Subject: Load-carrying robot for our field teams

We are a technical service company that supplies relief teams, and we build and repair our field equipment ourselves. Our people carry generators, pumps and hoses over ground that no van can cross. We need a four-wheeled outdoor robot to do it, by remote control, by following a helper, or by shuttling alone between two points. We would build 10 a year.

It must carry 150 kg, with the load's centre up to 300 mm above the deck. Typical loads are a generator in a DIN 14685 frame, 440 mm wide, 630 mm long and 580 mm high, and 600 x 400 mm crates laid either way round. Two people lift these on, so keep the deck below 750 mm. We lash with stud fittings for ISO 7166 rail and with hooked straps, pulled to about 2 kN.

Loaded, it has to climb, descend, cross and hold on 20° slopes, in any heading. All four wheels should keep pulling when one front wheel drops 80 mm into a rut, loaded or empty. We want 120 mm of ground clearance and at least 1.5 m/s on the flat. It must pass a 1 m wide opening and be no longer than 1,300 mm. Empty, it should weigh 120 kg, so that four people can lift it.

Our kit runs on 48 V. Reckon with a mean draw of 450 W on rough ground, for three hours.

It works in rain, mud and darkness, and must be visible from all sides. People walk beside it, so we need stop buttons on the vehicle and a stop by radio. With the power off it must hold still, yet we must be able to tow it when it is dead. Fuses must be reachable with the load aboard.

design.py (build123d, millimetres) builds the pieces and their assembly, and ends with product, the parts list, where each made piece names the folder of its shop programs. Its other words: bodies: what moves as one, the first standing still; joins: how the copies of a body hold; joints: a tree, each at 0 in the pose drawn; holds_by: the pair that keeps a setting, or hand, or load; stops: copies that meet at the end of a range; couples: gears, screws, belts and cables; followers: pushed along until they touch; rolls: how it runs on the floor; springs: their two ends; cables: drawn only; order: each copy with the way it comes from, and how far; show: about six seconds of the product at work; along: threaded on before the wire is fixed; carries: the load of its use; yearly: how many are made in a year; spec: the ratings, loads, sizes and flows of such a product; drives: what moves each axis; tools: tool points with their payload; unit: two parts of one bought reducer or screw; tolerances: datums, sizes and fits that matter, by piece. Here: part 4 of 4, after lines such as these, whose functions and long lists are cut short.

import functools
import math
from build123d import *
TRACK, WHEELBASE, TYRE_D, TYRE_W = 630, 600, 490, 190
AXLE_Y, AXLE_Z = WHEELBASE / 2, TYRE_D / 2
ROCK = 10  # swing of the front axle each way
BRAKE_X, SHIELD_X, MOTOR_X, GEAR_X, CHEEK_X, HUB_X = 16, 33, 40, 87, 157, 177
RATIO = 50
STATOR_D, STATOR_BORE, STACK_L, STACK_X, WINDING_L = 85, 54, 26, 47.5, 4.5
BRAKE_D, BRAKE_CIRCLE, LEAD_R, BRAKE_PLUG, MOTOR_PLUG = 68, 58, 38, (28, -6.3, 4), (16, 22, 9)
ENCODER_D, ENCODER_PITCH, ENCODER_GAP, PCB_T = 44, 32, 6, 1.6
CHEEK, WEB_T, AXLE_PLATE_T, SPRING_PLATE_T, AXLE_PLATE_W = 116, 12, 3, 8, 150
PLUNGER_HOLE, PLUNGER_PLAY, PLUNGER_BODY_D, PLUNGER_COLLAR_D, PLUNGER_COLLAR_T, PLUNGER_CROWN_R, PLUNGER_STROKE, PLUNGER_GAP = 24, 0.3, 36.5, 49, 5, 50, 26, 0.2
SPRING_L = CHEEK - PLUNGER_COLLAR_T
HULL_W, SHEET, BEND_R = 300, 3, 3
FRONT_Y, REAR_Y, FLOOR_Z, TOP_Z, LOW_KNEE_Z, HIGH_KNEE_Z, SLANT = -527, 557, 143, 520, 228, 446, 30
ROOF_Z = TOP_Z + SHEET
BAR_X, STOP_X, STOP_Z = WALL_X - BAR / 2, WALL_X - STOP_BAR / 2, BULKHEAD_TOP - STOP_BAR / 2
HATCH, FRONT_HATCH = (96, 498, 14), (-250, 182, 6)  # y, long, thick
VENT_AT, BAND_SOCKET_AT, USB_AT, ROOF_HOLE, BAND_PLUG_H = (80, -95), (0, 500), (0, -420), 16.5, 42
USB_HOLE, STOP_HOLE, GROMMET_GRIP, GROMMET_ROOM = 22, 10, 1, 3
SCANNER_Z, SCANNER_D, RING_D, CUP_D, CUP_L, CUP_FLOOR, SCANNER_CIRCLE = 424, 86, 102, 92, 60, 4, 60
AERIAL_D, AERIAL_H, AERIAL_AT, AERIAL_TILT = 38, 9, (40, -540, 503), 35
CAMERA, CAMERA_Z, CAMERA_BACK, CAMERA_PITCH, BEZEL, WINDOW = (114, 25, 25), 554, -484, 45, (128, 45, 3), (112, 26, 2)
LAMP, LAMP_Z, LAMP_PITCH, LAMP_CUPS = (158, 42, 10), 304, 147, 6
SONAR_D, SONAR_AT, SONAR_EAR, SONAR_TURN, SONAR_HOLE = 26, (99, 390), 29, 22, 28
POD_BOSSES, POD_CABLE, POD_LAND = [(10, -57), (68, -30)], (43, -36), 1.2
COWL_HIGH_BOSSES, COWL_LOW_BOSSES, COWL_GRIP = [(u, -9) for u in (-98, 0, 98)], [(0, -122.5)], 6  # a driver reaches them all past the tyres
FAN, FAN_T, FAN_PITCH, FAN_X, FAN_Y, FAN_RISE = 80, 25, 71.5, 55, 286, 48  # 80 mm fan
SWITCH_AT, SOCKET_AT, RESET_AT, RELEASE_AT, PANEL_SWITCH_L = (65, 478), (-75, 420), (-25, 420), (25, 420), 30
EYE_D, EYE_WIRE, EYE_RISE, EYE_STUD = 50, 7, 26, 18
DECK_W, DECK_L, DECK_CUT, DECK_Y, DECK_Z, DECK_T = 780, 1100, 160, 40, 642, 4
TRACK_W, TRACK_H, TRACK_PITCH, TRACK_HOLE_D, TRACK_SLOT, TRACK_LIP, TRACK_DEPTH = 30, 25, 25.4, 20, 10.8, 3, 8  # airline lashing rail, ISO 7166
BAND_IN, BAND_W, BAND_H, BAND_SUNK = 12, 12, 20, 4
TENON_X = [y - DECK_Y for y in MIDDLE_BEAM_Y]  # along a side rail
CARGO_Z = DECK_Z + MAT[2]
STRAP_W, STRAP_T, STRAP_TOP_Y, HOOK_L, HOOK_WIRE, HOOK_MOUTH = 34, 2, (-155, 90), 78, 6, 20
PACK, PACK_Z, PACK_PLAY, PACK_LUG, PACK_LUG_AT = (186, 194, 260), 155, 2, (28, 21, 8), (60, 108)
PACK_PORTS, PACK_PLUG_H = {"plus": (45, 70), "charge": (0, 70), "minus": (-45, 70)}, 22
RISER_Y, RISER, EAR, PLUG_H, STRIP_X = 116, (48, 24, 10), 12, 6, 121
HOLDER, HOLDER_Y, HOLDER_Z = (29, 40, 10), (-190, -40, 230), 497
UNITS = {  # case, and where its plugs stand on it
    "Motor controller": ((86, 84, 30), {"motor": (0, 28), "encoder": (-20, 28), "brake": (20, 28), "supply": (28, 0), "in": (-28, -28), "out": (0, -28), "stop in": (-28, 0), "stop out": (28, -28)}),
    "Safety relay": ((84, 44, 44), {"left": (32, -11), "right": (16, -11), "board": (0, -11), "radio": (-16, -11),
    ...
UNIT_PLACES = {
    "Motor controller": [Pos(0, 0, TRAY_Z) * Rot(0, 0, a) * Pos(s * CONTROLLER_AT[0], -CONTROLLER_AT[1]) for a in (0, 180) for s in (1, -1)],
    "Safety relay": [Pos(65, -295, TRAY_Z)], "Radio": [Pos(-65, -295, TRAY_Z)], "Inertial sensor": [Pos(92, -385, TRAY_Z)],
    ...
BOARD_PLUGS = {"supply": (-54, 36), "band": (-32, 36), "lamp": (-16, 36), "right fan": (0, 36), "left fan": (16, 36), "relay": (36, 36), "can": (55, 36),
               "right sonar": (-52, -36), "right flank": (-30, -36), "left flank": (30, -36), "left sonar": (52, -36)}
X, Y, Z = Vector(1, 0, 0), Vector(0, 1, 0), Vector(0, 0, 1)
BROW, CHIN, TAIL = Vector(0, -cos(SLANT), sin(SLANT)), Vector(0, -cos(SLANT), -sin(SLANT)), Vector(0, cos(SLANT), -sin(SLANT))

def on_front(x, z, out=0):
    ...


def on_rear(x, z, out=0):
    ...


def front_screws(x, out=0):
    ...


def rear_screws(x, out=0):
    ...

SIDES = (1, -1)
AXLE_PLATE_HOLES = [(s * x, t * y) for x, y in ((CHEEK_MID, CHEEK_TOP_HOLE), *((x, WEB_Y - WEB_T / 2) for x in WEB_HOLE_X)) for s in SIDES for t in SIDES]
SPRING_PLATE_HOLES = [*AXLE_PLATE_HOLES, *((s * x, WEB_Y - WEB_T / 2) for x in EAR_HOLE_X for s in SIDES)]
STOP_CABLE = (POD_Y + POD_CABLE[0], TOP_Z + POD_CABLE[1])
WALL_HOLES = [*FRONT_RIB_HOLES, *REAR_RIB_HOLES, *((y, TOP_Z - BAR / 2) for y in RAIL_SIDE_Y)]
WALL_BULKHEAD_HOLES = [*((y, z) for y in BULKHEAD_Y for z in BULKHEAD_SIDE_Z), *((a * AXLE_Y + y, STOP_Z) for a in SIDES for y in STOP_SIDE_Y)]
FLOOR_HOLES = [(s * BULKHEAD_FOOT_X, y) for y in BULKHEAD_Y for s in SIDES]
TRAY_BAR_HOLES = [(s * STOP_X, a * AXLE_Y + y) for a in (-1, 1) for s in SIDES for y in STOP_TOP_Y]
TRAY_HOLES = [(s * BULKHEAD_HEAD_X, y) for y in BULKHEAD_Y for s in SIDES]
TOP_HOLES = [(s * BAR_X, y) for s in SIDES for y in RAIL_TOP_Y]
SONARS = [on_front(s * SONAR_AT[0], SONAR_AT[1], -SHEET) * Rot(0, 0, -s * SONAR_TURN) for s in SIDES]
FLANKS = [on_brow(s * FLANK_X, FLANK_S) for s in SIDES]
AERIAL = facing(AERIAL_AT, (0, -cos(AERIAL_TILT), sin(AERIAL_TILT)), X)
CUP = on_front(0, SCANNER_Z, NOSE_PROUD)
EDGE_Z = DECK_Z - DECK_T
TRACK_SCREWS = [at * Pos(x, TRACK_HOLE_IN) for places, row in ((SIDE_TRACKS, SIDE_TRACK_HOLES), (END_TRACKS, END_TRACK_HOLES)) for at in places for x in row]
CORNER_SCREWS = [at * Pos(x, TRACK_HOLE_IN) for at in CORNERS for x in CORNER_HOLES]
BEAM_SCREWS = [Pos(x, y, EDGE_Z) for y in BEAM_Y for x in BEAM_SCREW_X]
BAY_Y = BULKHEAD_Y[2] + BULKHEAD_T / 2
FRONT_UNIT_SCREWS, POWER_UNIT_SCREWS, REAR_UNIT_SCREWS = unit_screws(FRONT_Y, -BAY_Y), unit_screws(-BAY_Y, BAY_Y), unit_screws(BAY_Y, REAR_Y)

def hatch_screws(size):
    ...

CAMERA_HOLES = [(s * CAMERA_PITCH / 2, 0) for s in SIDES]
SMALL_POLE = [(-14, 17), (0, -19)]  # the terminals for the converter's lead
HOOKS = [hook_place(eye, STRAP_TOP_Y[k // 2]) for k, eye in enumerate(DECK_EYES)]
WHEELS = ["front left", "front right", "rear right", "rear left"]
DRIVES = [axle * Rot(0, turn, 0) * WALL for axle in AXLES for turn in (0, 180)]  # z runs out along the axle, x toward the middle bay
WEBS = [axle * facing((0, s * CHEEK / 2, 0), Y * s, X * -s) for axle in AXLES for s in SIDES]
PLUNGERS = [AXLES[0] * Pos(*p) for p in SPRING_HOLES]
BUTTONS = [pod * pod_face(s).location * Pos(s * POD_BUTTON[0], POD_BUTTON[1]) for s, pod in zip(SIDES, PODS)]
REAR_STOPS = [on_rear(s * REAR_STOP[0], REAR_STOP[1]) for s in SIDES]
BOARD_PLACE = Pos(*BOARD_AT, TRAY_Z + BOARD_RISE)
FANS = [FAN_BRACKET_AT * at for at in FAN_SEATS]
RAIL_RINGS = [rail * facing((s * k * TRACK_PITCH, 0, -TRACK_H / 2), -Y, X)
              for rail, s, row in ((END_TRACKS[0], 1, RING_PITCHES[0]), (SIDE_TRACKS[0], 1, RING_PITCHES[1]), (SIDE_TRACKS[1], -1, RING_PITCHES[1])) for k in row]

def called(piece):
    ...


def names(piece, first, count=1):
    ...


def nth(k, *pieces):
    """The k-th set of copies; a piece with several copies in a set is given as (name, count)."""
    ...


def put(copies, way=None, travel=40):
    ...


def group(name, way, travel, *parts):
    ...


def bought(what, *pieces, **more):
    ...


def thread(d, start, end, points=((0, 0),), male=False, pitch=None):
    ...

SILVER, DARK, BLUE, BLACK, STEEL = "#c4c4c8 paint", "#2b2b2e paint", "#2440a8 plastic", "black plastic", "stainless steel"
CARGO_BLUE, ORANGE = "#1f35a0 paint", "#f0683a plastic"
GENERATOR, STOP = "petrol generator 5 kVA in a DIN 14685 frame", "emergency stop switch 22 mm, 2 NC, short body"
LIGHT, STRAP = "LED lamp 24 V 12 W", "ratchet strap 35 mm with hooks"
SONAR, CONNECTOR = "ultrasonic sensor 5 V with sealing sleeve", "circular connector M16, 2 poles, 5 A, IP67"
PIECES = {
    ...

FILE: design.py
    **bought("stereo depth camera, USB", "Depth camera", finish=BLACK, grams=110, threads=thread(3, 0, 6, CAMERA_HOLES)),
    **bought("puck aerial with adhesive foot", "Aerial", finish="#8c8c90 plastic", grams=25),
    **bought(SONAR, "Ultrasonic sensor", finish="#55555c plastic", grams=30, threads=thread(3, 0, -7, [(0, -SONAR_EAR)])),
    **bought(SONAR, "Sensor seal", finish="black rubber", material="silicone", grams=0.4),
    **bought("laser distance sensor 5 V", "Flank sensor", finish="#45454c plastic", grams=25),
    **bought(LIGHT, "Lamp", finish="#30262a paint", material="aluminium A380", grams=120, threads=thread(4, 0, LAMP[2] - 1.5, [(s * LAMP_PITCH / 2, 0) for s in SIDES])), **bought(LIGHT, "Lamp reflector", finish="chrome", grams=15),
    **bought("LED light band 24 V 26 W in a PVC diffuser 12 x 20, mitred to a ring", "Light band", finish="#35f0a0 plastic", material="PVC", grams=700),
    **bought(CONNECTOR, "Band socket", finish=BLACK, grams=15, threads=thread(16, 0, -12, male=True, pitch=1.5)), **bought(CONNECTOR, "Band plug", finish=BLACK, grams=20),
    **bought("membrane vent M16 x 1.5, IP67", "Vent", finish="brass", grams=20, threads=thread(16, 0, -8, male=True, pitch=1.5)),
    **bought("gland nut M16 x 1.5", "Gland nut", finish=BLACK, grams=2, threads=thread(16, 0, 4, pitch=1.5)),
    **bought("ring bolt M8 x 18", "Towing eye", "Lashing eye", finish=STEEL, material="stainless steel 316", grams=58, threads=thread(8, 0, -EYE_STUD, male=True)),
    **bought("airline rail stud clip with ring", "Rail ring", finish=STEEL, material="stainless steel 316", grams=45),
    **bought(GENERATOR, "Generator", finish=CARGO_BLUE, grams=111000, prop=True), **bought(GENERATOR, "Generator engine", finish=DARK, grams=6000, prop=True),
    **bought(GENERATOR, "Generator collar", "Generator cap", "Generator upper cover", "Generator lower cover", "Generator handle", finish=BLACK, grams=70, prop=True),
    **bought(GENERATOR, "Generator panel", finish="#8a8478 paint", grams=2300, prop=True), **bought(GENERATOR, "Generator socket", finish="#1c8fd0 plastic", grams=200, prop=True),
    **bought(STRAP, "Front strap", "Rear strap", finish=ORANGE, material="webbing", grams=110, flexible=True), **bought(STRAP, "Strap tail", finish=ORANGE, material="webbing", grams=30, flexible=True),
    **bought(STRAP, "Strap ratchet", finish="#b89868 paint", grams=330), **bought(STRAP, "Strap hook", finish=STEEL, material="stainless steel 316", grams=45),
    **bought("ISO7380 M6x16", "Floor screw", "Axle plate screw", "Tray screw", "Bar screw", "Wall screw", "Bulkhead screw", "Front screw", "Rear screw", "Top screw", finish=STEEL),
    **bought("ISO7380 M3x6", "Camera screw"), **bought("ISO7380 M3x8", "Board screw"), **bought("ISO7380 M3x8", "Sensor screw", finish="blackened steel"), **bought("ISO7380 M3x12", "Encoder screw"),
    **bought("ISO7380 M4x8", "Unit screw", "Fan bracket screw"), **bought("ISO7380 M4x10", "Lamp screw", "Pod screw", "Nose back screw", "Scanner screw", "Flank screw", "Hood screw", finish=STEEL),
    **bought("ISO7380 M4x12", "Chopper screw", finish=STEEL), **bought("ISO7380 M4x30", "Fan screw"),
    **bought("ISO7380 M5x60", "Cover screw", finish=STEEL), **bought("ISO7380 M5x55", "Low cover screw", finish=STEEL),
    **bought("ISO7380 M5x12", "Front hatch screw", finish=STEEL), **bought("ISO7380 M5x20", "Hatch screw", finish=STEEL), **bought("ISO7380 M5x25", "Nose screw", finish=STEEL),
    **bought("ISO4762 M4x25", "Brake screw"), **bought("ISO4762 M4x65", "Tie screw"), **bought("ISO4762 M6x20", "Gearbox screw", "Battery screw"),
    **bought("ISO4762 M6x20", "Spring plate screw", finish=STEEL), **bought("ISO4762 M6x25", "Web screw", "Block screw", "Horn screw", "Tenon screw", finish=STEEL),
    **bought("ISO4762 M8x20", "Pivot screw", "Beam screw", finish=STEEL), **bought("ISO4762 M8x30", "Housing screw", "Support screw", finish=STEEL), **bought("ISO4762 M8x110", "Axle bolt", finish=STEEL),
    **bought("ISO10642 M5x12", "Edge screw", finish=STEEL), **bought("ISO10642 M5x16", "Deck screw", finish=STEEL), **bought("ROD M10x26", "Wheel stud"),
    **bought("ISO10511 M4", "Chopper nut"), **bought("ISO7040 M5", "Deck nut", finish=STEEL), **bought("ISO7040 M10", "Wheel nut"), **bought("ISO7040 M8", "Eye nut", finish=STEEL), **bought("STANDOFF M3x12", "Standoff"),
    **bought("CLINCH M4", "Flank nut", "Bracket nut", "Fan nut"), **bought("CLINCH M5", "Nose nut", "Hatch nut", "Cover nut"), **bought("CLINCH M6", "Battery nut"),
    **bought("INSERT M4x6", "Pod insert", "Nose insert", "Hood insert"), **bought("INSERT M5x8", "Corner insert"),
}

# ---- What moves as one
TURNS_WITH_WHEEL = ("Wheel shaft", ("Wheel bearing inner ring", 2), "Inner spacer", "Locknut", "Coupling", "Gearbox output", ("Wheel stud", 4), ("Wheel nut", 4), "Rim", "Tyre")
TURNS_WITH_ROTOR = ("Rotor shaft", "Motor rotor", ("Motor bearing inner ring", 2), "Gearbox input", "Brake disc", "Encoder magnet")
DRIVE_CASE = ("Axle cheek", "Gearbox case", ("Gearbox screw", 4), "Motor housing", "Motor stator", ("Motor bearing outer ring", 2), "Wave washer", "End shield", ("Tie screw", 4), "Brake",
              ("Brake screw", 3), ("Encoder spacer", 2), "Encoder board", ("Encoder screw", 2), "Bearing housing", ("Housing screw", 4), ("Wheel bearing outer ring", 2), "Outer spacer",
              "Circlip", "Shaft seal", "Motor socket")
CARRIER = ["front axle", "front axle", "hull", "hull"]
SPRING_PLATE_N, PLATE_N, HATCH_N, FRONT_HATCH_N, POD_N = len(SPRING_PLATE_HOLES), len(AXLE_PLATE_HOLES), len(hatch_screws(HATCH)), len(hatch_screws(FRONT_HATCH)), len(POD_BOSSES)
COVER_N, PLUNGER_NAMES = len(COWL_HIGH_BOSSES + COWL_LOW_BOSSES), ["left plunger", "right plunger"]
BODIES = {"hull": ["Floor-1"],
          "front axle": nth(0, *DRIVE_CASE, ("Axle web", 2), ("Web screw", 8), ("Cheek dowel", 8), ("Spring plate", 2), ("Spring plate screw", 2 * SPRING_PLATE_N), ("Roll spring", 2), ("Pivot pin", 2),
                            ("Pivot screw", 8), ("Pivot seal", 2), "Axle sealant", ("Flange sealant", 2)) + nth(1, *DRIVE_CASE),
          **{name: names("Roll plunger", k) for k, name in enumerate(PLUNGER_NAMES)},
          **{f"{w} wheel": nth(k, *TURNS_WITH_WHEEL) for k, w in enumerate(WHEELS)}, **{f"{w} rotor": nth(k, *TURNS_WITH_ROTOR) for k, w in enumerate(WHEELS)}}
AXLE_PLATES = [names("Spring plate", 0, 2), names("Axle plate", 0, 2)]
STOP_PODS = ["Left stop pod-1", "Right stop pod-1"]
EDGE_PIECES = [*names("Side lashing rail", 0, 2), *names("End lashing rail", 0, 2), *names("Deck corner", 0, 4)]
RING_RAILS = ["End lashing rail-1", "Side lashing rail-1", "Side lashing rail-1", "Side lashing rail-2", "Side lashing rail-2"]


def joined(how, copies, to):
    return [[copy, to, how] for copy in copies]


def drive_joins(k):
    def one(piece):
        return f"{piece}-{k + 1}"

    return [*joined("press", nth(k, ("Wheel bearing inner ring", 2)), one("Wheel shaft")), *joined("press", nth(k, ("Motor bearing inner ring", 2)), one("Rotor shaft")),
            [one("Shaft seal"), one("Bearing housing"), "press"], [one("Circlip"), one("Bearing housing"), "snap"],
            [one("Motor stator"), one("Motor housing"), "glue"], [one("Motor rotor"), one("Rotor shaft"), "glue"], [one("Encoder magnet"), one("Rotor shaft"), "glue"],
            [one("Motor socket"), one("End shield"), "glue"], *joined("press", nth(k, ("Cheek dowel", 4)), one("Axle web"))]


JOINS = [*(j for k in range(4) for j in drive_joins(k)),
         *(j for k in (0, 1) for j in ([f"Pivot bush-{k + 1}", f"Pivot bulkhead-{k + 1}", "press"], [f"Pivot seal-{k + 1}", f"Pivot pin-{k + 1}", "press"],
                                       *joined("press", nth(k, ("Spacer dowel", 2)), f"Axle web-{k + 3}"), *joined("press", nth(k, ("Bulkhead dowel", 2)), f"Axle bulkhead-{k + 1}"))),
         # The sealant sticks where it is laid; the screws carry the load
         ["Hull sealant-1", "Floor-1", "glue"], *([f"Axle sealant-{a + 1}", plates[0], "glue"] for a, plates in enumerate(AXLE_PLATES)),
         *([f"Axle sealant-{k // 2 + 1}", f"Bearing housing-{k + 1}", "glue"] for k in range(4)),
         *([f"Flange sealant-{n + 1}", face, "glue"] for n, face in enumerate(names("Axle web", 0, 4) + names("Axle bulkhead", 0, 2))),
         # Nose, hood and stop pods are bonded all round with MS polymer, which cures and keeps the water out, and screwed as well
         ["Nose-1", "Front plate-1", "glue"], ["Camera hood-1", "Top plate-1", "glue"], *([pod, f"Side wall-{k + 1}", "glue"] for k, pod in enumerate(STOP_PODS)),
         # The brass inserts are melted into the prints with a hot tip
         *(j for k, pod in enumerate(STOP_PODS) for j in joined("press", nth(k, ("Pod insert", POD_N)), pod)),
         *joined("press", names("Nose insert", 0, 2), "Nose-1"), *joined("press", names("Hood insert", 0, 4), "Camera hood-1"),
         *(j for k in range(4) for j in joined("press", nth(k, ("Corner insert", 2)), f"Deck corner-{k + 1}")),
         *joined("press", names("Nose nut", 0, 2) + names("Flank nut", 0, 4), "Front plate-1"), *joined("press", names("Bracket nut", 0, 2), "Camera bracket-1"),
         *joined("press", names("Hatch nut", 0, HATCH_N + FRONT_HATCH_N), "Top plate-1"), *joined("press", names("Standoff", 0, 4), "Front tray-1"),
         *joined("press", names("Battery nut", 0, 4), "Power tray-1"), *joined("press", names("Fan nut", 0, 4), "Fan bracket-1"),
         *(j for k in (0, 1) for j in ([f"Cover nut-{k + 1}", f"Side wall-{k + 1}", "press"], *joined("press", nth(k, ("Cover sleeve", COVER_N)), f"Side pod-{k + 1}"))),
         *joined("glue", ["Camera bezel-1", "Camera window-1"], "Camera hood-1"), ["Aerial-1", "Nose-1", "glue"],
         ["Lamp reflector-1", "Lamp-1", "glue"],  # it comes bonded from the lamp's maker
         # Grommets and trims hold by their rubber lips
         ["Grommet-1", "Top plate-1", "snap"], *joined("snap", names("Riser trim", 0, 2), "Power tray-1"), *([f"Stop grommet-{n}", f"Side wall-{n}", "snap"] for n in (1, 2)),
         *joined("snap", names("Lead grommet", 0, 3), "Front plate-1"),
         *(j for k in (0, 1) for j in joined("glue", nth(k, ("Cable clip", len(HOLDER_Y))), f"Top rail-{k + 1}")),
         ["Hatch gasket-1", "Hatch-1", "glue"], ["Front gasket-1", "Front hatch-1", "glue"], *([f"Pod gasket-{n}", f"Side pod-{n}", "glue"] for n in (1, 2)),
         ["Deck mat-1", "Deck plate-1", "glue"],
         *joined("glue", EDGE_PIECES, "Light band-1"),
         *([f"Rail ring-{n + 1}", rail, "clamp"] for n, rail in enumerate(RING_RAILS)),  # a sprung collar locks each in the rail's openings
         ["Generator-1", "Deck mat-1", "rests"], *([f"Strap hook-{n}", f"Lashing eye-{n}", "linked"] for n in range(1, 5))]


# ---- Order of assembly
# The drives' cables are drawn through the pivots and plugged before the axle boxes are closed; the hull's are laid before the top plate goes on,
# and those of camera, light band socket and battery are plugged through the open hatches.
# In service: the fuses lie behind the side pods, which come off from outside with the cargo aboard.
# The deck lifts off with its beams after one plug, four screws in the end rails and eight under the mat's holes; under the hatch, the battery lifts out after three plugs and four screws.
# A drive pulls out sideways with its cheek and is unplugged, once sealant, screws and dowels are out; the spare length of its cables is left off
# The interface board lies behind the front plate, computer and converter behind the rear plate, whose seams are cut and sealed again.
def drive_steps(k):
    out = Plane(DRIVES[k]).z_dir

    def on(way, travel, *pieces):
        return put(nth(k, *pieces), way, travel)

    def bearing(kind, n, way, travel):
        return put(nth(2 * k + n, f"{kind} bearing inner ring", f"{kind} bearing outer ring"), way, travel)

    rotor = group(f"rotor {k + 1}", -out, 80, on(None, 0, "Rotor shaft"), on(out, 60, "Motor rotor"), on(-out, 10, "Encoder magnet"), bearing("Motor", 0, out, 30), bearing("Motor", 1, -out, 35))
    shaft = group(f"shaft {k + 1}", out, 140, on(None, 0, "Wheel shaft"), on(out, 20, ("Wheel stud", 4)))
    hub = group(f"hub {k + 1}", out, 70, on(None, 0, "Bearing housing"), bearing("Wheel", 0, out, 100), on(out, 85, "Outer spacer"), on(out, 85, "Inner spacer"), bearing("Wheel", 1, out, 30),
                on(out, 15, "Circlip"), on(out, 12, "Shaft seal"), *shaft, on(-out, 80, "Locknut"))
    return [on(None, 0, "Axle cheek"), on(-out, 40, "Gearbox case", "Gearbox output", "Gearbox input"), on(out, 30, ("Gearbox screw", 4)),
            on(out, 25, "Coupling"), *hub, on(out, 35, ("Housing screw", 4)),
            *group(f"motor {k + 1}", -out, 25, on(None, 0, "Motor housing"), on(-out, 45, "Motor stator"), on(-out, 55, "Wave washer"), *rotor, on(-out, 35, "End shield")),
            on(-out, 10, "Motor socket"), on(-out, 70, ("Tie screw", 4)),
            on(-out, 25, "Brake", "Brake disc"), on(-out, 30, ("Brake screw", 3)), on(-out, 10, ("Encoder spacer", 2)), on(-out, 10, "Encoder board"), on(-out, 15, ("Encoder screw", 2))]


def poured(*copies):
    return [{"put": [copy], "in_place": "poured"} for copy in copies]


def axle_steps(a):
    lower, upper = AXLE_PLATES[a]
    screws = ("Axle plate screw", PLATE_N) if a else ("Spring plate screw", SPRING_PLATE_N)
    order = [put(lower)]
    for k in (2 * a, 2 * a + 1):
        order += group(f"{WHEELS[k]} drive", Z, 80, *drive_steps(k))
    for n in (2 * a, 2 * a + 1):
        out = Plane(WEBS[n]).z_dir
        order += [put(names("Axle web", n), out, 20), put(nth(n, ("Cheek dowel", 4)), out, 30), put(nth(n, ("Web screw", 4)), out, 30)]
        if a:
            order += [put(nth(n - 2, ("Spacer dowel", 2)), out, 15), put(names("Axle spacer", n - 2), out, 15)]
        else:
            order += [put(names("Pivot pin", n), out, 10), put(nth(n, ("Pivot screw", 4)), out, 25), put(names("Pivot seal", n), out, 30)]
    order.append(put(nth(0, screws), -Z, 25))
    if not a:  # a hand press holds the upper plate down on the springs while its screws go in
        order += [put(names("Roll spring", 0, 2), Z, 20), put(names("Roll plunger", 0, 2), Z, 130)]
    order += [put(upper, Z, 60), put(nth(1, screws), Z, 25)]
    for n in (0, 1):
        out = Plane(WEBS[2 * a + n]).z_dir
        if a:
            order += [put(names("Axle bulkhead", n), out, 15), put(nth(n, ("Bulkhead dowel", 2)), out, 30), put(nth(n, ("Axle bolt", 4)), out, 115)]
        else:
            order += group(f"bulkhead {n + 1}", out, 25, put(names("Pivot bulkhead", n)), put(names("Pivot bush", n), -out, 20))
    return order + poured(*names("Axle sealant", a), *names("Flange sealant", 2 * a, 2 + 2 * a))


def wall_steps(k):
    out, face = X * SIDES[k], Plane(BUTTONS[k]).z_dir
    return [put(names("Side wall", k)), *(put(nth(k, piece), -out, 30) for piece in ("Cover nut", "Front rib", "Rear rib", "Top rail", "Stop grommet", ("Cable clip", len(HOLDER_Y)))),
            put(nth(k, ("Wall screw", len(WALL_HOLES))), out, 20),
            *group(f"stop pod {k + 1}", out, 20, put(STOP_PODS[k]), put(nth(k, ("Pod insert", POD_N)), -out, 10), put(nth(k, "Stop switch", "Stop button"), face, 25),
                   {"put": names("Stop switch nut", k), "path": [list(face * -14.5), list(out * -40)]}),
            put(nth(k, ("Pod screw", POD_N)), -out, 15)]


def cover_steps(k):
    out = X * SIDES[k]
    return [*group(f"side pod {k + 1}", out, 15, put(names("Side pod", k)), put(nth(k, ("Cover sleeve", COVER_N)), -out, 10), put(names("Pod gasket", k), -out, 10)),
            put(nth(k, ("Cover screw", len(COWL_HIGH_BOSSES)), "Low cover screw"), out, 70)]


def bar_steps(a):
    return [put(names("Stop bar", a) + names("Stop bar", a + 2), -Z, 20), put(nth(a, ("Bar screw", len(TRAY_BAR_HOLES) // 2)), Z, 20)]


def end_screws(piece, places):
    ways = [tuple(round(v, 5) for v in Plane(at).z_dir) for at in places]
    return [put([f"{called(piece)}-{n + 1}" for n, w in enumerate(ways) if w == way], way, 20) for way in dict.fromkeys(ways)]


def tray_steps(name, low, high, first, count):
    units = [f"{unit}-{n + 1}" for unit, places in UNIT_PLACES.items() for n, at in enumerate(places) if low < at.position.Y < high]
    return [put(name), put(units, Z, 20), put(names("Unit screw", first, count), Z, 12)]


def side_rail_steps(k):
    out = X * SIDES[k]
    return group(f"side rail {k + 1}", out, 40, put(names("Side lashing rail", k)), put(nth(k, ("Beam tenon", len(TENON_X))), -out, 10), put(nth(k, ("Tenon screw", len(TENON_X))), out, 45))


def ring_step(n):
    rail = Plane(RAIL_RINGS[n])
    return {"put": names("Rail ring", n), "path": [list(rail.x_dir * (TRACK_PITCH / 2)), list(rail.z_dir * 20)]}


FRONT_N, POWER_N, REAR_N = len(FRONT_UNIT_SCREWS), len(POWER_UNIT_SCREWS), len(REAR_UNIT_SCREWS)
ORDER = [
    put("Floor-1"), *group("front axle", Z, 60, *axle_steps(0)), *group("rear axle", Z, 60, *axle_steps(1)), put(names("Floor screw", 0, len(FLOOR_HOLES)), -Z, 20),
    *group("front tray", Z, 60, *tray_steps("Front tray-1", FRONT_Y, -BAY_Y, 0, FRONT_N), put(names("Standoff", 0, 4), -Z, 15), put("Interface board-1", Z), put(names("Board screw", 0, 4), Z, 12),
           *bar_steps(0), put(names("Stop block", 0, 2), -Z, 20), put(names("Block screw", 0, 4), -Z, 45)),
    *group("rear tray", Z, 60, *tray_steps("Rear tray-1", BAY_Y, REAR_Y, FRONT_N + POWER_N, REAR_N), *bar_steps(1),
           *group("fans", Z, 20, put("Fan bracket-1"), put(names("Fan nut", 0, 4), -Y, 8), put(names("Fan", 0, 2), Y, 10), put(names("Fan screw", 0, 4), Y, 35)),
           put(names("Fan bracket screw", 0, 2), Z, 12)),
    *group("power tray", Z, 30, *tray_steps("Power tray-1", -BAY_Y, BAY_Y, FRONT_N, POWER_N), put(names("Battery nut", 0, 4), -Z, 8), put(names("Riser trim", 0, 2), Z, 10)),
    put(names("Tray screw", 0, len(TRAY_HOLES)), Z, 20),
    *(step for k, s in enumerate(SIDES) for step in (*group(f"wall {k + 1}", X * s, 240, *wall_steps(k)), put(nth(k, ("Bulkhead screw", len(WALL_BULKHEAD_HOLES))), X * s, 20))),
    *group("front", -Y, 90, put("Front plate-1"), put(names("Nose nut", 0, 2), Y, 8), put(names("Flank nut", 0, 4), -BROW, 8), put(names("Lead grommet", 0, 2), -BROW, 10), put("Lead grommet-3", Y, 10),
           *group("nose", -Y, 70, put("Nose-1"), put(names("Nose insert", 0, 2), -BROW, 10), put("Scanner cup-1", -Y, 70), put("Scanner washer-1", Y, 25),
                  put("Scanner nut-1", Y, 25), *group("scanner", -Y, 70, put("Laser scanner-1"), put("Scanner seal-1", Y, 10)),
                  put(names("Scanner screw", 0, 4), Y, 15), put("Aerial-1", Plane(AERIAL).z_dir, 25)),
           put(names("Nose sleeve", 0, 2), -Y, 25), put(names("Nose screw", 0, 2), -Y, 30), put(names("Nose back screw", 0, 2), -BROW, 15), put(["Lamp-1", "Lamp reflector-1"], -Y, 20), put(names("Lamp screw", 0, 2), Y, 12),
           *(put(nth(k, "Ultrasonic sensor", "Sensor seal"), Y, 15) for k in (0, 1)), put(names("Sensor screw", 0, 2), -Y, 12), put(names("Flank sensor", 0, 2), BROW, 20), put(names("Flank screw", 0, 4), BROW, 15)),
    *end_screws("Front screw", [at for s in SIDES for at in front_screws(s * BAR_X)]), put(names("Towing eye", 0, 2), BROW, 25),
    *group("rear", Y, 80, put("Rear plate-1"), put(names("Stop switch", 2, 2) + names("Stop button", 2, 2), Y, 25), put(names("Stop switch nut", 2, 2), -Y, 20), put("Main switch-1", -Y, 45), put("Panel nut-1", Y, 40), put(["Charging socket-1", "Reset button-1", "Release switch-1"], Y, 40),
           put(names("Panel nut", 1, 3), -Y, 35), put("Brake chopper-1", -Y, 10), put(names("Chopper screw", 0, 2), Y, 15), put(names("Chopper nut", 0, 2), -Y, 12)),
    *end_screws("Rear screw", [at for s in SIDES for at in rear_screws(s * BAR_X)]),
    *group("top", Z, 40, put("Top plate-1"), put(names("Hatch nut", 0, HATCH_N + FRONT_HATCH_N), -Z, 8), put("Grommet-1", Z, 10),
           *group("camera", Z, 20, put("Camera bracket-1"), put(names("Bracket nut", 0, 2), Z, 8), put("Depth camera-1", -Y, 20), put(names("Camera screw", 0, 2), Y, 10)),
           *group("hood", Z, 70, put("Camera hood-1"), put(names("Hood insert", 0, 4), -Z, 10), put("Camera window-1", -Y, 10), put("Camera bezel-1", -Y, 10)),
           put(names("Hood screw", 0, 6), -Z, 15), put(["Band socket-1", "Band plug-1"], Z, 15), put("Gland nut-1", -Z, 15)),
    put(names("Top screw", 0, len(TOP_HOLES)), Z, 20), *poured("Hull sealant-1"), *cover_steps(0), *cover_steps(1),
    put(["Battery-1", *names("Battery plug", 0, len(PACK_PORTS))], Z, ROOF_Z - PACK_Z + 10), put(names("Battery screw", 0, 4), Z, 150),
    *group("hatch", Z, 40, put("Hatch-1"), put("Hatch gasket-1", -Z, 10), put("Vent-1", Z, 12), put("Gland nut-2", -Z, 20)), put(names("Hatch screw", 0, HATCH_N), Z, 25),
    *group("front hatch", Z, 40, put("Front hatch-1"), put("Front gasket-1", -Z, 10)), put(names("Front hatch screw", 0, FRONT_HATCH_N), Z, 20),
    put(names("Deck support", 0, 4), Z), put(names("Support screw", 0, 8), Z, 140),
    *group("deck", Z, 60, put("Deck plate-1"), put(names("Deck beam", 0, 2) + names("Middle beam", 0, 2), -Z, 20),
           put(names("Deck screw", 0, len(BEAM_SCREWS)), Z, 20), put(names("Deck nut", 0, len(BEAM_SCREWS)), -Z, 30),
           *side_rail_steps(0), *side_rail_steps(1), put(names("End lashing rail", 0, 2), -Z, 20),
           *(step for k in range(4) for step in group(f"corner {k + 1}", -Z, 35, put(names("Deck corner", k)), put(nth(k, ("Corner insert", 2)), Z, 12))),
           put(names("Edge screw", 0, len(TRACK_SCREWS + CORNER_SCREWS)), Z, 15), put("Light band-1", -Z, 20)),
    put(names("Beam screw", 0, 8), Z, 50), put(names("Horn screw", 0, 2), -Y, 45), put(names("Horn screw", 2, 2), Y, 45),
    put(names("Lashing eye", 0, 4), Z, 50), put(names("Eye nut", 0, 4), -Z, 45), put("Deck mat-1", Z, 60),
    *(ring_step(n) for n in range(len(RAIL_RINGS))),
    *(step for k in range(4) for step in (put(nth(k, "Rim", "Tyre"), Plane(DRIVES[k]).z_dir, 140), put(nth(k, ("Wheel nut", 4)), Plane(DRIVES[k]).z_dir, 20))),
    put([f"{n}-1" for n in PIECES if n.startswith("Generator")] + ["Generator handle-2"], Z, 80),
    *({"put": names("Strap hook", k), "path": [list(Plane(at).z_dir * (7 - HOOK_MOUTH)), list(Plane(at).x_dir * -34)]} for k, at in enumerate(HOOKS)),
    *(step for k, strap in enumerate(("Front strap-1", "Rear strap-1")) for step in ({"put": [strap], "in_place": "tied"}, put(names("Strap ratchet", k), X))),  # not knotted but ratcheted tight
    {"put": ["Strap tail-1"], "in_place": "threaded"},
]


# ---- Cables
def wire(d, colour, *corners, rocking=0):
    """A cable round these corners, with bends of over three diameters; the first few points may ride on the front axle."""
    corners = [Vector(c) for c in corners]
    ways = [(b - a).normalized() for a, b in zip(corners, corners[1:])]
    points = [(corners[0], ways[0])]
    for corner, u, v in zip(corners[1:], ways, ways[1:]):
        lead = 3.1 * d * math.tan(math.radians(u.get_angle(v) / 2))
        points += [(corner - u * lead, u), (corner + v * lead, v)]
    points.append((corners[-1], ways[-1]))
    points = [p for p, q in zip(points, [*points[1:], None]) if q is None or (q[0] - p[0]).length > 1]
    return {"d": d, "finish": f"{colour} rubber",
            "through": [["front axle" if n < rocking else "hull", [round(v, 2) for v in at], [round(v, 4) for v in way]] for n, (at, way) in enumerate(points)]}


def spot(place, *at):
    return (place * Pos(*at)).position


def plug(unit, name, n=0):
    if unit == "Battery":
        return Vector(*PACK_PORTS[name], PACK_Z + PACK[2] + PLUG_H + PACK_PLUG_H)
    if unit == "Board":
        return spot(BOARD_PLACE, *BOARD_PLUGS[name], PCB_T + 7)
    (_, _, h), plugs = UNITS[unit]
    return spot(UNIT_PLACES[unit][n], *plugs[name], h + PLUG_H)


def over(point, z):
    return Vector(point.X, point.Y, z)


def bridge(d, colour, start, end, z, *by):
    """From one upright plug to another, at height z."""
    return wire(d, colour, start, over(start, z), *((*p, z) for p in by), over(end, z), end)


def drop(d, colour, corners, end, rocking=0):
    """Along these corners, level to a point over an upright plug, and down into it."""
    return wire(d, colour, *corners, over(end, Vector(corners[-1]).Z), end, rocking=rocking)


def drive_cables(k):
    """Phases, encoder and brake leave the axle along its pivot and rise beside the battery."""
    drive, bay = DRIVES[k], AXLE_Y - RISER_Y
    ways = {"motor": (6, "orange", 470, [(LEAD_R + 2, 0, SHIELD_X - MOTOR_PLUG[2]), (LEAD_R + 2, 0, 4.2)]),
            "encoder": (3.5, "grey", 456, [(ENCODER_D / 2 - 4, 0, BRAKE_X - 4), (26, 0, BRAKE_X - 4), (40, 6.3, 2.2)]),
            "brake": (3, "black", 446, [(*BRAKE_PLUG[:2], BRAKE_X - BRAKE_PLUG[2]), (*BRAKE_PLUG[:2], 2.2)])}
    cables = [wire(6, "orange", spot(drive, LEAD_R, 0, STACK_X - WINDING_L), spot(drive, LEAD_R, 0, SHIELD_X + 3), rocking=2 * (k < 2))]
    for name, (d, colour, z, inside) in ways.items():
        _, up, along = inside[-1]
        foot = spot(drive, bay, up, along)
        foot -= Plane(drive).x_dir * (foot.Z - AXLE_Z)
        corners = [*(spot(drive, *p) for p in inside), foot, over(foot, z)]
        cables.append(drop(d, colour, corners, plug("Motor controller", name, k), (2 * len(inside) - 1) * (k < 2)))
    return cables


def stop_lead(k):
    return [spot(BUTTONS[k], 0, 0, -17), *((SIDES[k] * x, *STOP_CABLE) for x in (HULL_W / 2 + 13, 112))]


def rear_stop_lead(k):
    """From a rear stop switch to the reset button, whose cable takes its cores on to the safety relay."""
    start, end = spot(REAR_STOPS[k], 0, 0, -17), spot(on_rear(RESET_AT[0] + 6 * SIDES[k], RESET_AT[1]), 0, 0, -PANEL_SWITCH_L)
    y, z = REAR_Y - 43, RESET_AT[1] - 22
    return [start, (start.X, y, start.Z), (start.X, y, z), (end.X, y, z), (end.X, y, end.Z), end]


def flank_lead(k):
    return [spot(FLANKS[k], 0, 0, GROMMET_ROOM), spot(FLANKS[k], 0, 0, -34)]


def lane(x, start, end):
    """The way along a wall, clear of the battery's, between two y."""
    return (x, start), (x, end)

def from_rear(at, length, z, *by):
    """From the back of a part in the rear plate up to height z, and on through these points."""
    start = spot(on_rear(*at), 0, 0, -length)
    return [start, (start.X, RISE_Y, start.Z), (start.X, RISE_Y, z), *((*p, z) for p in by)]


def fan_lead(k, x, z):
    start = spot(FANS[k], SIDES[k] * 25, -FAN / 2, FAN_T / 2)
    return bridge(3, "black", start, plug("Board", ("left fan", "right fan")[k]), z, *lane(x, 250, -215))


STUD_IN, STUD_OUT, POLE_IN, POLE_OUT = (spot(on_rear(*SWITCH_AT), *p, -46) for p in ((-15, 0), (15, 0), *SMALL_POLE))
POWER_LANE_Z, RISE_Y, BAND_Z = 484, 500, EDGE_Z - TRACK_H - 8
CHOPPER_RISE = plug("Brake chopper", "bus") - Y * 23
# Supply rails
#   48 V: battery, 30 Ah -> 80 A fuse -> main switch -> two contactors in series -> bus block (16 mm2) -> a 40 A fuse for each motor controller (36 A peak, 2 x 6 mm2)
#         and for the brake chopper (28 A); the controllers keep their sum under 80 A
#   48 V ahead of the contactors: battery -> 10 A fuse -> the main switch's second pole -> converter (6 A, 2.5 mm2), so that computer and sensors stay on in a stop
#   24 V, 8 A, a fuse for each outlet: converter -> laser scanner; -> interface board (2 A), whose short-proof switches feed light band, lamp and fans;
#         -> safety relay (3 A), which feeds radio, contactor coils and brakes; -> the release battery's charger
#   12 V, 8 A: converter -> computer, which feeds depth camera and inertial sensor by USB
#   5 V: made on the interface board for the ultrasonic and flank sensors, and in each controller for its encoder board
# Each motor's phases, encoder board and brake: three cables, plugged at both ends, through the axle's pivot to its own controller
# Stop circuit: the four stop buttons, the rear two by way of the reset button's cable, and the radio's stop contact -> safety relay. It warns the interface board, so that the wheels slow down, and a second later it opens both contactors
#   and, by the yellow cable through all four controllers, their torque-off inputs and the brakes' 24 V. It closes again only at the reset button, and only if both mirror contacts show open contactors.
# Towing: the key switch puts the release battery on the brakes, by two more cores of the yellow cable, for an hour; it opens the stop circuit as it does so
# Descent: 20 degrees, loaded, at full speed, returns 1.3 kW; the chopper takes what a full battery can't, into the rear plate, and its thermostat has the controllers slow down
# Cooling: the hull is sealed and breathes by its vent; two fans stir its air over computer and converter, and 1.2 m2 of sheet sheds their 120 W at about 20 K
# The cores that run together are drawn as one cable
# CAN: interface board -> front right, front left, rear left, rear right controller -> computer
CABLES = [
    bridge(9, "red", plug("Battery", "plus"), plug("Fuse holder", "in"), 472),
    drop(9, "red", [STUD_IN, (STUD_IN.X, 480, STUD_IN.Z), (112, 420, POWER_LANE_Z)], plug("Fuse holder", "out")),
    drop(9, "red", [STUD_OUT, (STUD_OUT.X, 476, STUD_OUT.Z), (-STRIP_X, 476, POWER_LANE_Z)], plug("Contactor", "in")),
    bridge(9, "red", plug("Contactor", "out"), plug("Contactor", "in", 1), 472),
    bridge(9, "red", plug("Contactor", "out", 1), plug("Bus block", "plus"), 472),
    bridge(9, "black", plug("Battery", "minus"), plug("Bus block", "minus"), 472),
    *(bridge(7, "black", plug("Bus block", k), plug("Motor controller", "supply", k), z, *by)
      for k, (z, by) in enumerate(((483, [(-110, -140), (60, -150)]), (491, [(-110, -150)]), (456, []), (483, [])))),
    drop(6, "black", [plug("Brake chopper", "bus"), CHOPPER_RISE, over(CHOPPER_RISE, 466), (-132, 440, 466)], plug("Bus block", "chopper")),
    bridge(4, "black", plug("Bus block", "converter"), plug("Converter", "minus"), 474, (-138, 130), (-138, 320), (-10, 320)),
    drop(4, "red", [POLE_IN, (POLE_IN.X, 470, POLE_IN.Z), (122, 420, 492), (122, 300, POWER_LANE_Z), (122, 150, POWER_LANE_Z)], plug("Fuse holder", "converter")),
    drop(4, "red", [POLE_OUT, (POLE_OUT.X, 470, POLE_OUT.Z)], plug("Converter", "plus")),
    drop(6, "black", from_rear(SOCKET_AT, 24, 496, (-60, 440), (0, 380)), plug("Battery", "charge")),
    bridge(4, "black", plug("Converter", "computer"), plug("Computer", "supply"), 464),
    bridge(4, "black", plug("Converter", "board"), plug("Board", "supply"), 502, *lane(103, 280, -250)),
    bridge(3, "black", plug("Converter", "relay"), plug("Safety relay", "supply"), 497, *lane(110, 330, -250)),
    bridge(3, "black", plug("Converter", "release"), plug("Release battery", "charge"), 492, (116, 350)),
    drop(3, "black", from_rear(RELEASE_AT, PANEL_SWITCH_L, 506, (122, 420)), plug("Release battery", "key")),
    *(cable for k in range(4) for cable in drive_cables(k)),
    bridge(3, "purple", plug("Board", "can"), plug("Motor controller", "in", 1), 462),
    bridge(3, "purple", plug("Motor controller", "out", 1), plug("Motor controller", "in", 0), 436, (-14, -244)),
    bridge(3, "purple", plug("Motor controller", "out", 0), plug("Motor controller", "in", 3), 492, *lane(103, -210, 210)),
    bridge(3, "purple", plug("Motor controller", "out", 3), plug("Motor controller", "in", 2), 436, (14, 244)),
    bridge(3, "purple", plug("Motor controller", "out", 2), plug("Computer", "can"), 484),
    *(drop(3, "yellow", stop_lead(k), plug("Safety relay", side)) for k, side in enumerate(("left", "right"))),
    bridge(3, "yellow", plug("Radio", "stop"), plug("Safety relay", "radio"), 452),
    *(bridge(3, "yellow", plug("Safety relay", coil), plug("Contactor", "coil", k), 468 + 5 * k, (20, -262), (-136, -262)) for k, coil in enumerate(("first coil", "second coil"))),
    drop(3, "yellow", from_rear(RESET_AT, PANEL_SWITCH_L, 511, *lane(116, 420, -270)), plug("Safety relay", "reset")),
    *(wire(3, "yellow", *rear_stop_lead(k)) for k in (0, 1)),
    bridge(4, "yellow", plug("Safety relay", "drives"), plug("Motor controller", "stop in", 1), 479, (50, -250)),
    bridge(4, "yellow", plug("Motor controller", "stop out", 1), plug("Motor controller", "stop in", 0), 442),
    bridge(4, "yellow", plug("Motor controller", "stop out", 0), plug("Motor controller", "stop in", 3), POWER_LANE_Z, *lane(102.5, -205, 175)),
    bridge(4, "yellow", plug("Motor controller", "stop out", 3), plug("Motor controller", "stop in", 2), 442),
    drop(4, "yellow", from_rear((RELEASE_AT[0] - 6, RELEASE_AT[1]), PANEL_SWITCH_L, 490, (5, 440), (-14, 280)), plug("Motor controller", "stop out", 2)),
    bridge(3, "grey", plug("Board", "relay"), plug("Safety relay", "board"), 456),
    fan_lead(0, 103, 510.5), fan_lead(1, -116, 495),
    drop(3, "black", [spot(on_front(0, LAMP_Z), 0, 0, GROMMET_ROOM), (0, -492, LAMP_Z), (0, -478, 362), (0, -478, 402), (0, -450, 436)], plug("Board", "lamp")),
    drop(5, "black", [(-80, DECK_Y + DECK_L / 2 - BAND_IN - BAND_W, BAND_Z), (-80, 420, BAND_Z - 10), (0, 420, BAND_Z - 15)], Vector(*BAND_SOCKET_AT, ROOF_Z + BAND_PLUG_H)),
    drop(4, "black", [(*BAND_SOCKET_AT, ROOF_Z - 12), *((*p, 498) for p in (BAND_SOCKET_AT, *lane(117, 400, -320)))], plug("Board", "band")),
    *(drop(3, "grey", [spot(SONARS[k], 0, 0, -24), spot(SONARS[k], 0, 0, -38), over(spot(SONARS[k], 0, 0, -38), 424)], plug("Board", f"{side} sonar")) for k, side in enumerate(("left", "right"))),
    *(drop(3, "grey", flank_lead(k), plug("Board", f"{side} flank")) for k, side in enumerate(("left", "right"))),
    drop(4, "blue", [(42, CAMERA_BACK, CAMERA_Z), (42, -445, CAMERA_Z), (*USB_AT, CAMERA_Z), (*USB_AT, 508), *((*p, 508) for p in lane(-116, -300, 300))], plug("Computer", "camera")),
    drop(5, "green", [spot(CUP, -4, 3, CUP_FLOOR - CUP_L), (-4, -468, SCANNER_Z + 3), (-30, -440, 503), *((*p, 503) for p in lane(-109, -300, 290))], plug("Computer", "scanner")),
    drop(3, "black", [spot(CUP, 5, 3, CUP_FLOOR - CUP_L), (5, -468, SCANNER_Z + 3), (30, -440, 506.5), *((*p, 506.5) for p in lane(103, -300, 290))], plug("Converter", "scanner")),
    drop(3, "black", [spot(AERIAL, 0, 0, 0), spot(AERIAL, 0, 0, -52), (AERIAL_AT[0], -450, 474)], plug("Radio", "aerial")),
    bridge(3, "blue", plug("Radio", "data"), plug("Computer", "radio"), 498.5, *lane(-103, -230, 270)),
    bridge(3, "blue", plug("Inertial sensor", "data"), plug("Computer", "imu"), 513.8, *lane(-103, -280, 300)),
]

product = {
    "name": "Rescue carrier robot, four-wheeled, for outdoor use",
    "yearly": 10,
    "pieces": PIECES, "bodies": BODIES, "joins": JOINS,
    "joints": [
        # The front axle follows rough ground right to its stop blocks, with the deck empty or loaded.
        {"name": "axle rock", "type": "hinge", "on": "hull", "moves": "front axle", "at": [0, -AXLE_Y, AXLE_Z], "axis": [0, 1, 0], "range": [-ROCK, ROCK], "holds_by": "load"},
        *({"name": name, "type": "slide", "on": "front axle", "moves": name, "at": list(at.position), "axis": [0, 0, 1], "range": [-PLUNGER_STROKE, 0]} for name, at in zip(PLUNGER_NAMES, PLUNGERS)),
        *({"name": f"{w} {what}", "type": "hinge", "on": CARRIER[k], "moves": f"{w} {what}", "at": list(spot(DRIVES[k], 0, 0, x)), "axis": [1, 0, 0]}
          for k, w in enumerate(WHEELS) for what, x in (("wheel", TRACK / 2), ("rotor", STACK_X))),
    ],
    "stops": [*({"joint": "axle rock", "at": -s * ROCK, "between": ["Spring plate-2", f"Stop block-{k + 1}"]} for k, s in enumerate(SIDES)),
              *({"joint": name, "at": at, "between": [f"Roll plunger-{k + 1}", plate]} for k, name in enumerate(PLUNGER_NAMES) for at, plate in zip((-PLUNGER_STROKE, 0), AXLE_PLATES[0]))],
    "followers": [{"joint": name, "between": [f"Roll plunger-{k + 1}", f"Stop bar-{2 * k + 1}"], "toward": 1} for k, name in enumerate(PLUNGER_NAMES)],
    "springs": [{"copy": f"Roll spring-{k + 1}", "from": ["front axle", list(spot(at, 0, 0, -CHEEK / 2))], "to": [name, list(spot(at, 0, 0, SPRING_L - CHEEK / 2))]}
                for k, (name, at) in enumerate(zip(PLUNGER_NAMES, PLUNGERS))],
    "couples": [{"follows": f"{w} rotor", "drive": f"{w} wheel", "ratio": RATIO, "between": nth(k, "Gearbox input", "Gearbox output"), "unit": True} for k, w in enumerate(WHEELS)],
    # 2.7 N m x 50 x 0.95 is 128 N m; the controllers limit the peak to 180 of the gearbox's 200; 75 rpm is 1.9 m/s
    # A brake gives 2.4 x 50 = 120 N m: the front pair's 980 N can't tip the loaded robot, which takes 1100 N even 20 degrees downhill; the four hold it there, which takes 960 N
    "drives": [{"joint": f"{w} wheel", "by": nth(k, "Motor stator", "Motor rotor"), "rated": 125, "peak": 180, "speed": 450, "brake": True} for k, w in enumerate(WHEELS)],
    "rolls": {"along": [0, -1, 0], "wheels": [[f"{w} wheel", f"Tyre-{k + 1}"] for k, w in enumerate(WHEELS)]},
    "tools": [{"on": "Deck mat-1", "at": [0, DECK_Y, CARGO_Z], "payload_kg": 150}],
    # The supports stand right over the top rails and are screwed into them: the top plate between is only squeezed, and the side walls take the load to the bulkheads
    "carries": [{"on": ["Deck mat-1"], "newtons": 1470}],
    "cables": CABLES, "order": ORDER,
    # The dowel holes are reamed through both pieces in a dry build of each axle, and the pairs are marked; the loose side is then opened to its size
    "tolerances": {"together": [["Axle web", "Axle cheek"], ["Axle web", "Axle spacer"], ["Axle bulkhead", "Axle spacer"]]},
    "show": [{"light": True, "seconds": 0.5}, {"move": {"roll": 700}, "seconds": 1.4}, {"move": {"roll": 1000, "axle rock": ROCK}, "seconds": 0.7},
             {"move": {"roll": 1400, "axle rock": -ROCK}, "seconds": 0.9}, {"move": {"roll": 1700, "axle rock": 0}, "seconds": 0.7}, {"move": {"roll": 0}, "seconds": 2.4}],
    "spec": {"grams": 120000, "volts": 48, "watts": 450, "run_hours": 3, "use": "vehicle, outdoor"},
}
